**Hand-over after visit: genotyping laboratory, plate room**

The lab spins its 96-well PCR plates to collect droplets before cycling. The plates have no skirt, or half a skirt, so they can't stand in a centrifuge or mixer carrier. They want an adapter frame: the plate drops in, and both go into the carrier together.

**Quantity:** 400 frames a year, sold as balanced pairs. Each weighs 60 g at most, and the two in a pair agree within 1 g.

**Must fit**
- Carriers with a full flat floor, for the ANSI/SLAS 1 footprint: 127.76 x 85.48 mm, within 0.25 mm at room temperature, corner radii 1.6 to 4.8 mm.
- Grippers for the ANSI/SLAS 3 tall flange: 7.62 mm high, at least 1.27 mm wide.
- Plates with 12 x 8 wells at 9 mm pitch, centred on the footprint. Wells are 6.0 mm across, with a 17 degree cone over the last 11 mm, and reach 13 or 20 mm below the deck. The smallest deck is 117.86 x 77.72 mm.
- Half skirts 121 x 81 mm inside and 5 mm deep. Any corner may be cut by 4 mm at 45 degrees.

**Use**
- Swing-out rotor, 2,000 rpm, 560 x g, cooled to -10 °C. A filled, sealed plate weighs 40 g.
- No wrong way round. The plate lifts out with less than 5 N.
- In the carrier a plate may shift 1.2 mm from its centred place in the frame, lengthways or sideways. Long-well plates are afterwards carried across the lab in the frame; there the limit is 0.5 mm, or rattling throws droplets back up.
- Washed, wiped with 70% ethanol, and autoclaved empty at 121 °C for 20 minutes.

**Money:** 40 euros a frame to make, and no more than 1,500 euros of tooling. We make laboratory accessories in short runs, with one operator on the job.

# The design

**What the spin does to the plate**

A 40 g plate at 560 x g presses down with 0.040 x 9.81 x 560 = 220 N. The carrier swings out, so this force runs straight from the deck to the carrier floor. The frame needs bearing area and a direct path down, but no latch.

The harder question is the two well lengths. An unskirted deck is soft and carries 96 filled wells. Held only at its edge, it sags in the middle.

**Open frame or full rack**

A block with a hole for every well would guide them all. With the same stepped outside as this frame, 14 mm high, and with 6.8 mm holes, it holds about 93 cm³. In acetal that is 131 g, against a limit of 60 g, and there are 96 holes to make. An open frame holds about 36 cm³. It touches the plate only near its edge, and it drains freely after washing.

**One height for two well lengths**

The frame could be 21 mm high, so that even 20 mm wells hang clear. That adds 7 mm of rim, or 11 cm³ and 16 g, and takes the frame to about 67 g. It would also leave 13 mm wells hanging 8 mm above the floor, with nothing under a sagging deck.

I choose 14 mm. A short-well plate rests its deck on the rim with its tips 1 mm above the floor, so a deck that sags soon finds support. A long-well plate stands on the carrier floor with its deck 6 mm above the rim, and the frame only centres it. When the frame is lifted, the rim rises those 6 mm and then picks up the deck.

**Two tiers outside**

The lower tier is the standard footprint, 127.76 x 85.48 mm with 3 mm corners. It is 7.62 mm high, so it is also the gripper's flange.

The upper tier is 118.6 x 78 mm. It passes inside a 121 x 81 mm half skirt with (121 - 118.6) / 2 = 1.2 mm a side lengthways and 1.5 mm sideways. A long-well plate may stand 1 mm off centre lengthways, and a 120 mm rim, with 0.5 mm a side, could catch its skirt as the frame is lifted. At 118.6 mm the rim still reaches past the ends of the smallest deck. It stands 6.38 mm above the ledge, so a 5 mm skirt ends 1.4 mm short of it. All four rim corners are cut by 4 mm, because a plate may go in either way round and any skirt corner may be cut.

The ledge keeps at least 3.4 mm of flat width after its edge is broken, well over the 1.27 mm flange.

**Window and rim**

The outer well axes span 99 x 63 mm. The window walls stand 4 mm outside them, which gives 107 x 71 mm and leaves 1 mm beside a 6 mm well. The top edge has a 0.5 mm lead-in.

The smallest deck then overlaps the flat of the rim by 2.7 mm along the sides and 4.9 mm at the ends. With the plate pushed 1 mm sideways, the narrowest overlap is still about 1.9 mm. The bearing area is about 1,330 mm² with the plate centred: 220 / 1,330 = 0.17 MPa. The rim stands directly over the base, so the load stays in compression.

**Holding a long-well plate still without gripping it**

The window alone allows 1 mm of play each way, too much for a long-well plate on its walk across the lab. The corner wells can do better.

Conical seats matched to the wells would centre them exactly, but the flank of a 17 degree cone leans only 8.5 degrees. It locks once friction exceeds tan 8.5° = 0.15, which two dry plastics can reach. After a spin the plate might need prying out.

So the seats are plain 6.8 mm bores on the four corner axes, wider than the well at its widest. A 6.0 mm well has 0.4 mm a side, and no cone can wedge at any depth.

Each bore is cut through a gusset with 11 mm legs across the window's corner. It opens toward the middle through a 5.7 mm mouth, which leaves two lugs with a small land on each tip. Behind the well the bore runs out flush with the window's corner.

The lugs are 7 mm high. With a long-well plate hanging on the rim, the straight part of its wells reaches down to 5 mm above the frame's underside. Below the 0.5 mm lead-in, that leaves 1.5 mm of straight well inside the bore. Full-height lugs would also steady short-well plates, but those may move 1.2 mm, and the narrow cutting would be twice as deep.

**Acetal, and why not metal**

The same shape in aluminium weighs 36.2 x 2.7 = 98 g, which the mass limit rules out. Polypropylene is lighter and stands the cleaning, but it is about half as stiff. The long sides are only 3.5 mm thick at the rim and would spring more under clamp and cutter. Acetal copolymer cuts cleanly, tolerates ethanol and short autoclave cycles, and gives 36.2 x 1.41 = 51 g.

**Milling 400 a year**

A mould would make each frame cheaply, but it can't be had for 1,500 euros, and it would ask for thin cored walls and draft. Milling from plate needs only a set of soft jaws and allows upright, solid walls.

The blank is sawn from 20 mm stress-relieved plate. The first set-up cuts the outline, rim, window and seats, all from one zero. A floor left under the window stiffens the blank in the vise. The seats are drilled 6.5 mm before the window opens them, so that the drill doesn't wander into the gap, and are then milled to size. The second set-up turns the frame over into soft jaws and removes the spare layer.

The process asks for inside corners a cutter can reach: 3 mm radii at the gussets and 3.4 mm in the window. Edges are broken by 0.3 mm outside and 0.2 mm under the window and seats.

**From mill to carrier**

There are no bought parts and nothing to assemble. Each frame is washed, gauged at room temperature, weighed, matched with a partner and packed. In use the order is carrier, frame, plate, or frame and plate together.

**Check against the brief**

- **Footprint, corners and flange:** met as drawn, at room temperature: 127.76 x 85.48 mm, R3 within 1.6 to 4.8 mm, 7.62 mm high. Gauging has to show that each milled frame keeps within 0.25 mm.
- **Mass:** met, 51 g.
- **Pair within 1 g:** to be tested on the scales. An error of 0.1 mm in base thickness is worth about 0.5 g, so frames are matched by weight.
- **Both well lengths:** met, on the rim or on the floor.
- **Half skirts:** met for plates of the sizes given, with short or long wells. With a long-well plate 1 mm off centre lengthways, the rim clears the skirt by 1.2 - 1.0 = 0.2 mm as the frame is lifted. No standard covers half skirts, and 0.2 mm is little, so other plates need a trial.
- **Play in the carrier:** met, 1.0 mm from centre.
- **Play of a carried long-well plate:** met, (6.8 - 6.0) / 2 = 0.4 mm from centre, against 0.5 mm.
- **Spin load:** met, 0.17 MPa on the rim, and about 0.18 MPa on average with the plate pushed 1 mm sideways. With the frame's own 51 g, the underside carries 500 N on over 3,000 mm², below 0.2 MPa. Acetal yields at about 60 MPa.
- **Lift-out under 5 N:** to be tested after a spin. The plate's weight is 0.4 N and nothing grips it.
- **No wrong way round:** met; both ends are alike.
- **Cold, cleaning and autoclave:** to be tested over repeated cycles. At -10 °C the frame is about 0.4 mm shorter and sits looser. At 121 °C it is about 1.4 mm longer, so it must cool before use. Bleach and strong acids attack acetal.
- **Cost:** not costed, so neither 40 euros a frame nor 1,500 euros of tooling is shown. One piece, two set-ups and no mould serve it. Plate, machine time, handling and soft jaws have to be priced before release.

Three trade-offs remain. A lifted long-well plate hangs 6 mm below the base, so it must be set down gently. Long wells need a full carrier floor, not ledges. Only weight keeps the plate in the frame, so it must stay upright.

design.py (build123d, millimetres) builds the pieces and their assembly, and ends with product, the parts list, where each made piece names the folder of its shop programs. Its other words: bodies: what moves as one, the first standing still; order: each copy with the way it comes from, and how far; carries: the load of its use; yearly: how many are made in a year; spec: the ratings, loads, sizes and flows of such a product.

FILE: design.py
"""Adapter frame that carries an unskirted or semi-skirted 96-well PCR plate in a microplate carrier."""
import math

from build123d import *


# Base: ANSI/SLAS 1 footprint, as high as the tall flange of ANSI/SLAS 3
BASE_L = 127.76
BASE_W = 85.48
BASE_H = 7.62
BASE_R = 3

# Rim: passes inside a half skirt, and bears the deck of a plate with short wells, their tips 1 over the base.
# Longer wells stand and are spun on the carrier's floor; the rim takes their deck when the frame is lifted
HEIGHT = 14
RIM_L = 118.6  # clears a 121 half skirt with the plate 1 off centre
RIM_W = 78
RIM_CUT = 4

# Window: its walls guide the outer rows of the 12 x 8 wells of ANSI/SLAS 4
COLUMNS, ROWS, PITCH = 12, 8, 9
WELL_TO_WALL = 4
WINDOW_L = (COLUMNS - 1) * PITCH + 2 * WELL_TO_WALL
WINDOW_W = (ROWS - 1) * PITCH + 2 * WELL_TO_WALL

# Corner seats: a low gusset, bored on the axis of an ANSI/SLAS 4 corner well and opened into two lugs
GUSSET = 11  # reaches round the seat
GUSSET_R = 3
LUG_H = 7
SEAT_D = 6.8  # a plain bore that passes the 6.0 shoulder of a 0.2 ml well, so that no cone wedges
SEAT_R = SEAT_D / 2
SEAT_BACK = (WELL_TO_WALL - SEAT_R) * math.sqrt(2)  # behind the well the bore runs out flush with the window's corner
MOUTH = 5.7  # trims each lug's point to a land
SEAT_X = WINDOW_L / 2 - WELL_TO_WALL
SEAT_Y = WINDOW_W / 2 - WELL_TO_WALL
# Centre of each seat, and the way its mouth points
SEATS = [((SEAT_X, SEAT_Y), 225), ((-SEAT_X, SEAT_Y), 315), ((-SEAT_X, -SEAT_Y), 45), ((SEAT_X, -SEAT_Y), 135)]

# Edges
LEAD_IN = 0.5
EDGE_BREAK = 0.3
DEBURR = 0.2  # under the window and the seats

# Duty
RCF, RPM = 560, 2000
FRAME_GRAMS = 51
PLATE_GRAMS = 40  # filled and sealed
SHORT_WELL = 13  # under the deck of a low-profile plate
LONG_WELL = 20  # under the deck of a 0.2 ml plate
DECK_GAP = LONG_WELL - HEIGHT
CARRIER_DEPTH = 15


def make_frame():
    with BuildPart() as frame:
        # Base
        with BuildSketch():
            RectangleRounded(BASE_L, BASE_W, BASE_R)
        extrude(amount=BASE_H)
        chamfer(frame.edges().filter_by(Plane.XY), EDGE_BREAK)

        # Rim with its corners cut
        with BuildSketch(Plane.XY.offset(BASE_H)) as rim:
            Rectangle(RIM_L, RIM_W)
            chamfer(rim.vertices(), RIM_CUT)
        extrude(amount=HEIGHT - BASE_H)
        chamfer(frame.faces().sort_by(Axis.Z)[-1].edges(), EDGE_BREAK)

        # Window right through, between the gussets
        with BuildSketch() as window:
            Rectangle(WINDOW_L, WINDOW_W)
            chamfer(window.vertices(), GUSSET)
            fillet(window.vertices(), GUSSET_R)
        extrude(amount=HEIGHT, mode=Mode.SUBTRACT)
        chamfer(frame.faces().sort_by(Axis.Z)[0].inner_wires()[0].edges(), DEBURR)

        # Full window above the gussets
        with BuildSketch(Plane.XY.offset(LUG_H)):
            RectangleRounded(WINDOW_L, WINDOW_W, SEAT_R)
        extrude(amount=HEIGHT - LUG_H, mode=Mode.SUBTRACT)
        chamfer(frame.faces().sort_by(Axis.Z)[-1].inner_wires()[0].edges(), LEAD_IN)

        # Seats and their mouths
        seats = [Location(centre, angle) for centre, angle in SEATS]
        with BuildSketch():
            with Locations(seats):
                SlotCenterPoint((-SEAT_BACK / 2, 0), (0, 0), SEAT_D)
                Rectangle(SEAT_D, MOUTH, align=(Align.MIN, Align.CENTER))
        extrude(amount=LUG_H, mode=Mode.SUBTRACT)

        # Lead-in on the lugs
        with Locations([(x, y, LUG_H) for (x, y), _ in SEATS]):
            CounterSinkHole(SEAT_R, SEAT_R + LEAD_IN, LUG_H, counter_sink_angle=90)

        # Broken edge under the seats
        with BuildSketch():
            with Locations(seats):
                SlotCenterPoint((-SEAT_BACK / 2, 0), (0, 0), SEAT_D + 2 * DEBURR)
        extrude(amount=DEBURR, taper=45, mode=Mode.SUBTRACT)
    return frame.part


if __name__ == "__main__":
    frame = make_frame()
    assembly = Compound(children=[
        Location((0, 0, 0)) * frame,  # Frame-1
    ])

FRAME_N, PLATE_N = (round(grams * 9.81 / 1000, 1) for grams in (FRAME_GRAMS, PLATE_GRAMS))
STACK_N = FRAME_N + PLATE_N
BASE_SIDE = [0, -BASE_W / 2, BASE_H / 2]
RIM_EDGE = [0, -RIM_W / 2, HEIGHT]

product = {
    "name": "96-well PCR plate adapter frame",
    "yearly": 400,
    "pieces": {"Frame": {"folder": "frame", "material": "acetal (POM)", "finish": "white plastic"}},
    "bodies": {"frame": ["Frame-1"]},
    "order": [{"put": ["Frame-1"]}],
    "carries": [{"on": ["Frame-1"], "newtons": STACK_N * RCF}],  # at most: a plate borne wholly by the rim, and the frame's own spun weight
    "spec": {
        "size": [BASE_L, BASE_W, HEIGHT],
        "grams": FRAME_GRAMS,
        "mates": [["Frame-1", "SBS plate"]],
        "wetted": [],  # the sample stays in the plate
        "meets": ["water", "ethanol", "autoclave"],
        "range_c": [-10, 121],  # acetal copolymer: 121 for a 20 minute autoclave cycle, lying flat and unloaded
        "rcf": RCF,
        "rpm": RPM,  # of the rotor that carries the frame
        "acts": [
            {"act": "lift", "grip": "Frame-1", "at": BASE_SIDE, "by": ["weight"],
             "curve": [[0, 0], [1, FRAME_N], [50, FRAME_N]], "source": "worked"},
            {"act": "PCR plate into frame", "mate": "96-well PCR plate", "hold": "Frame-1", "at": RIM_EDGE, "by": ["weight"],
             "curve": [[0, -PLATE_N], [SHORT_WELL, -PLATE_N], [SHORT_WELL + 0.2, 2]], "source": "worked"},
            {"act": "plate grip", "mate": "plate gripper", "grip": "Frame-1", "at": BASE_SIDE, "by": ["friction"],
             "curve": [[0, 0], [0.3, 10]], "source": "worked"},
            {"act": "plate in nest", "mate": "SBS nest", "grip": "Frame-1", "at": BASE_SIDE, "by": ["weight"],
             "curve": [[0, -STACK_N], [CARRIER_DEPTH, -STACK_N], [CARRIER_DEPTH + 0.2, 2]], "source": "worked"},
            {"act": "lift loaded frame out of carrier", "mate": "SBS nest", "grip": "Frame-1", "at": BASE_SIDE, "by": ["weight"],
             "curve": [[0, 0], [1, STACK_N], [CARRIER_DEPTH, STACK_N]], "source": "worked"},
            {"act": "PCR plate off frame", "mate": "96-well PCR plate", "hold": "Frame-1", "at": RIM_EDGE, "by": ["weight"],
             "curve": [[0, 0], [1, PLATE_N], [SHORT_WELL, PLATE_N]], "source": "worked"},
            # With a 0.2 ml plate the frame rises alone until its rim meets the deck
            {"act": "lift frame with tall plate out of carrier", "mate": "SBS nest", "grip": "Frame-1", "at": BASE_SIDE, "by": ["weight"],
             "curve": [[0, 0], [1, FRAME_N], [DECK_GAP, FRAME_N], [DECK_GAP + 0.2, STACK_N], [CARRIER_DEPTH + DECK_GAP, STACK_N]],
             "source": "worked"},
        ],
    },
}
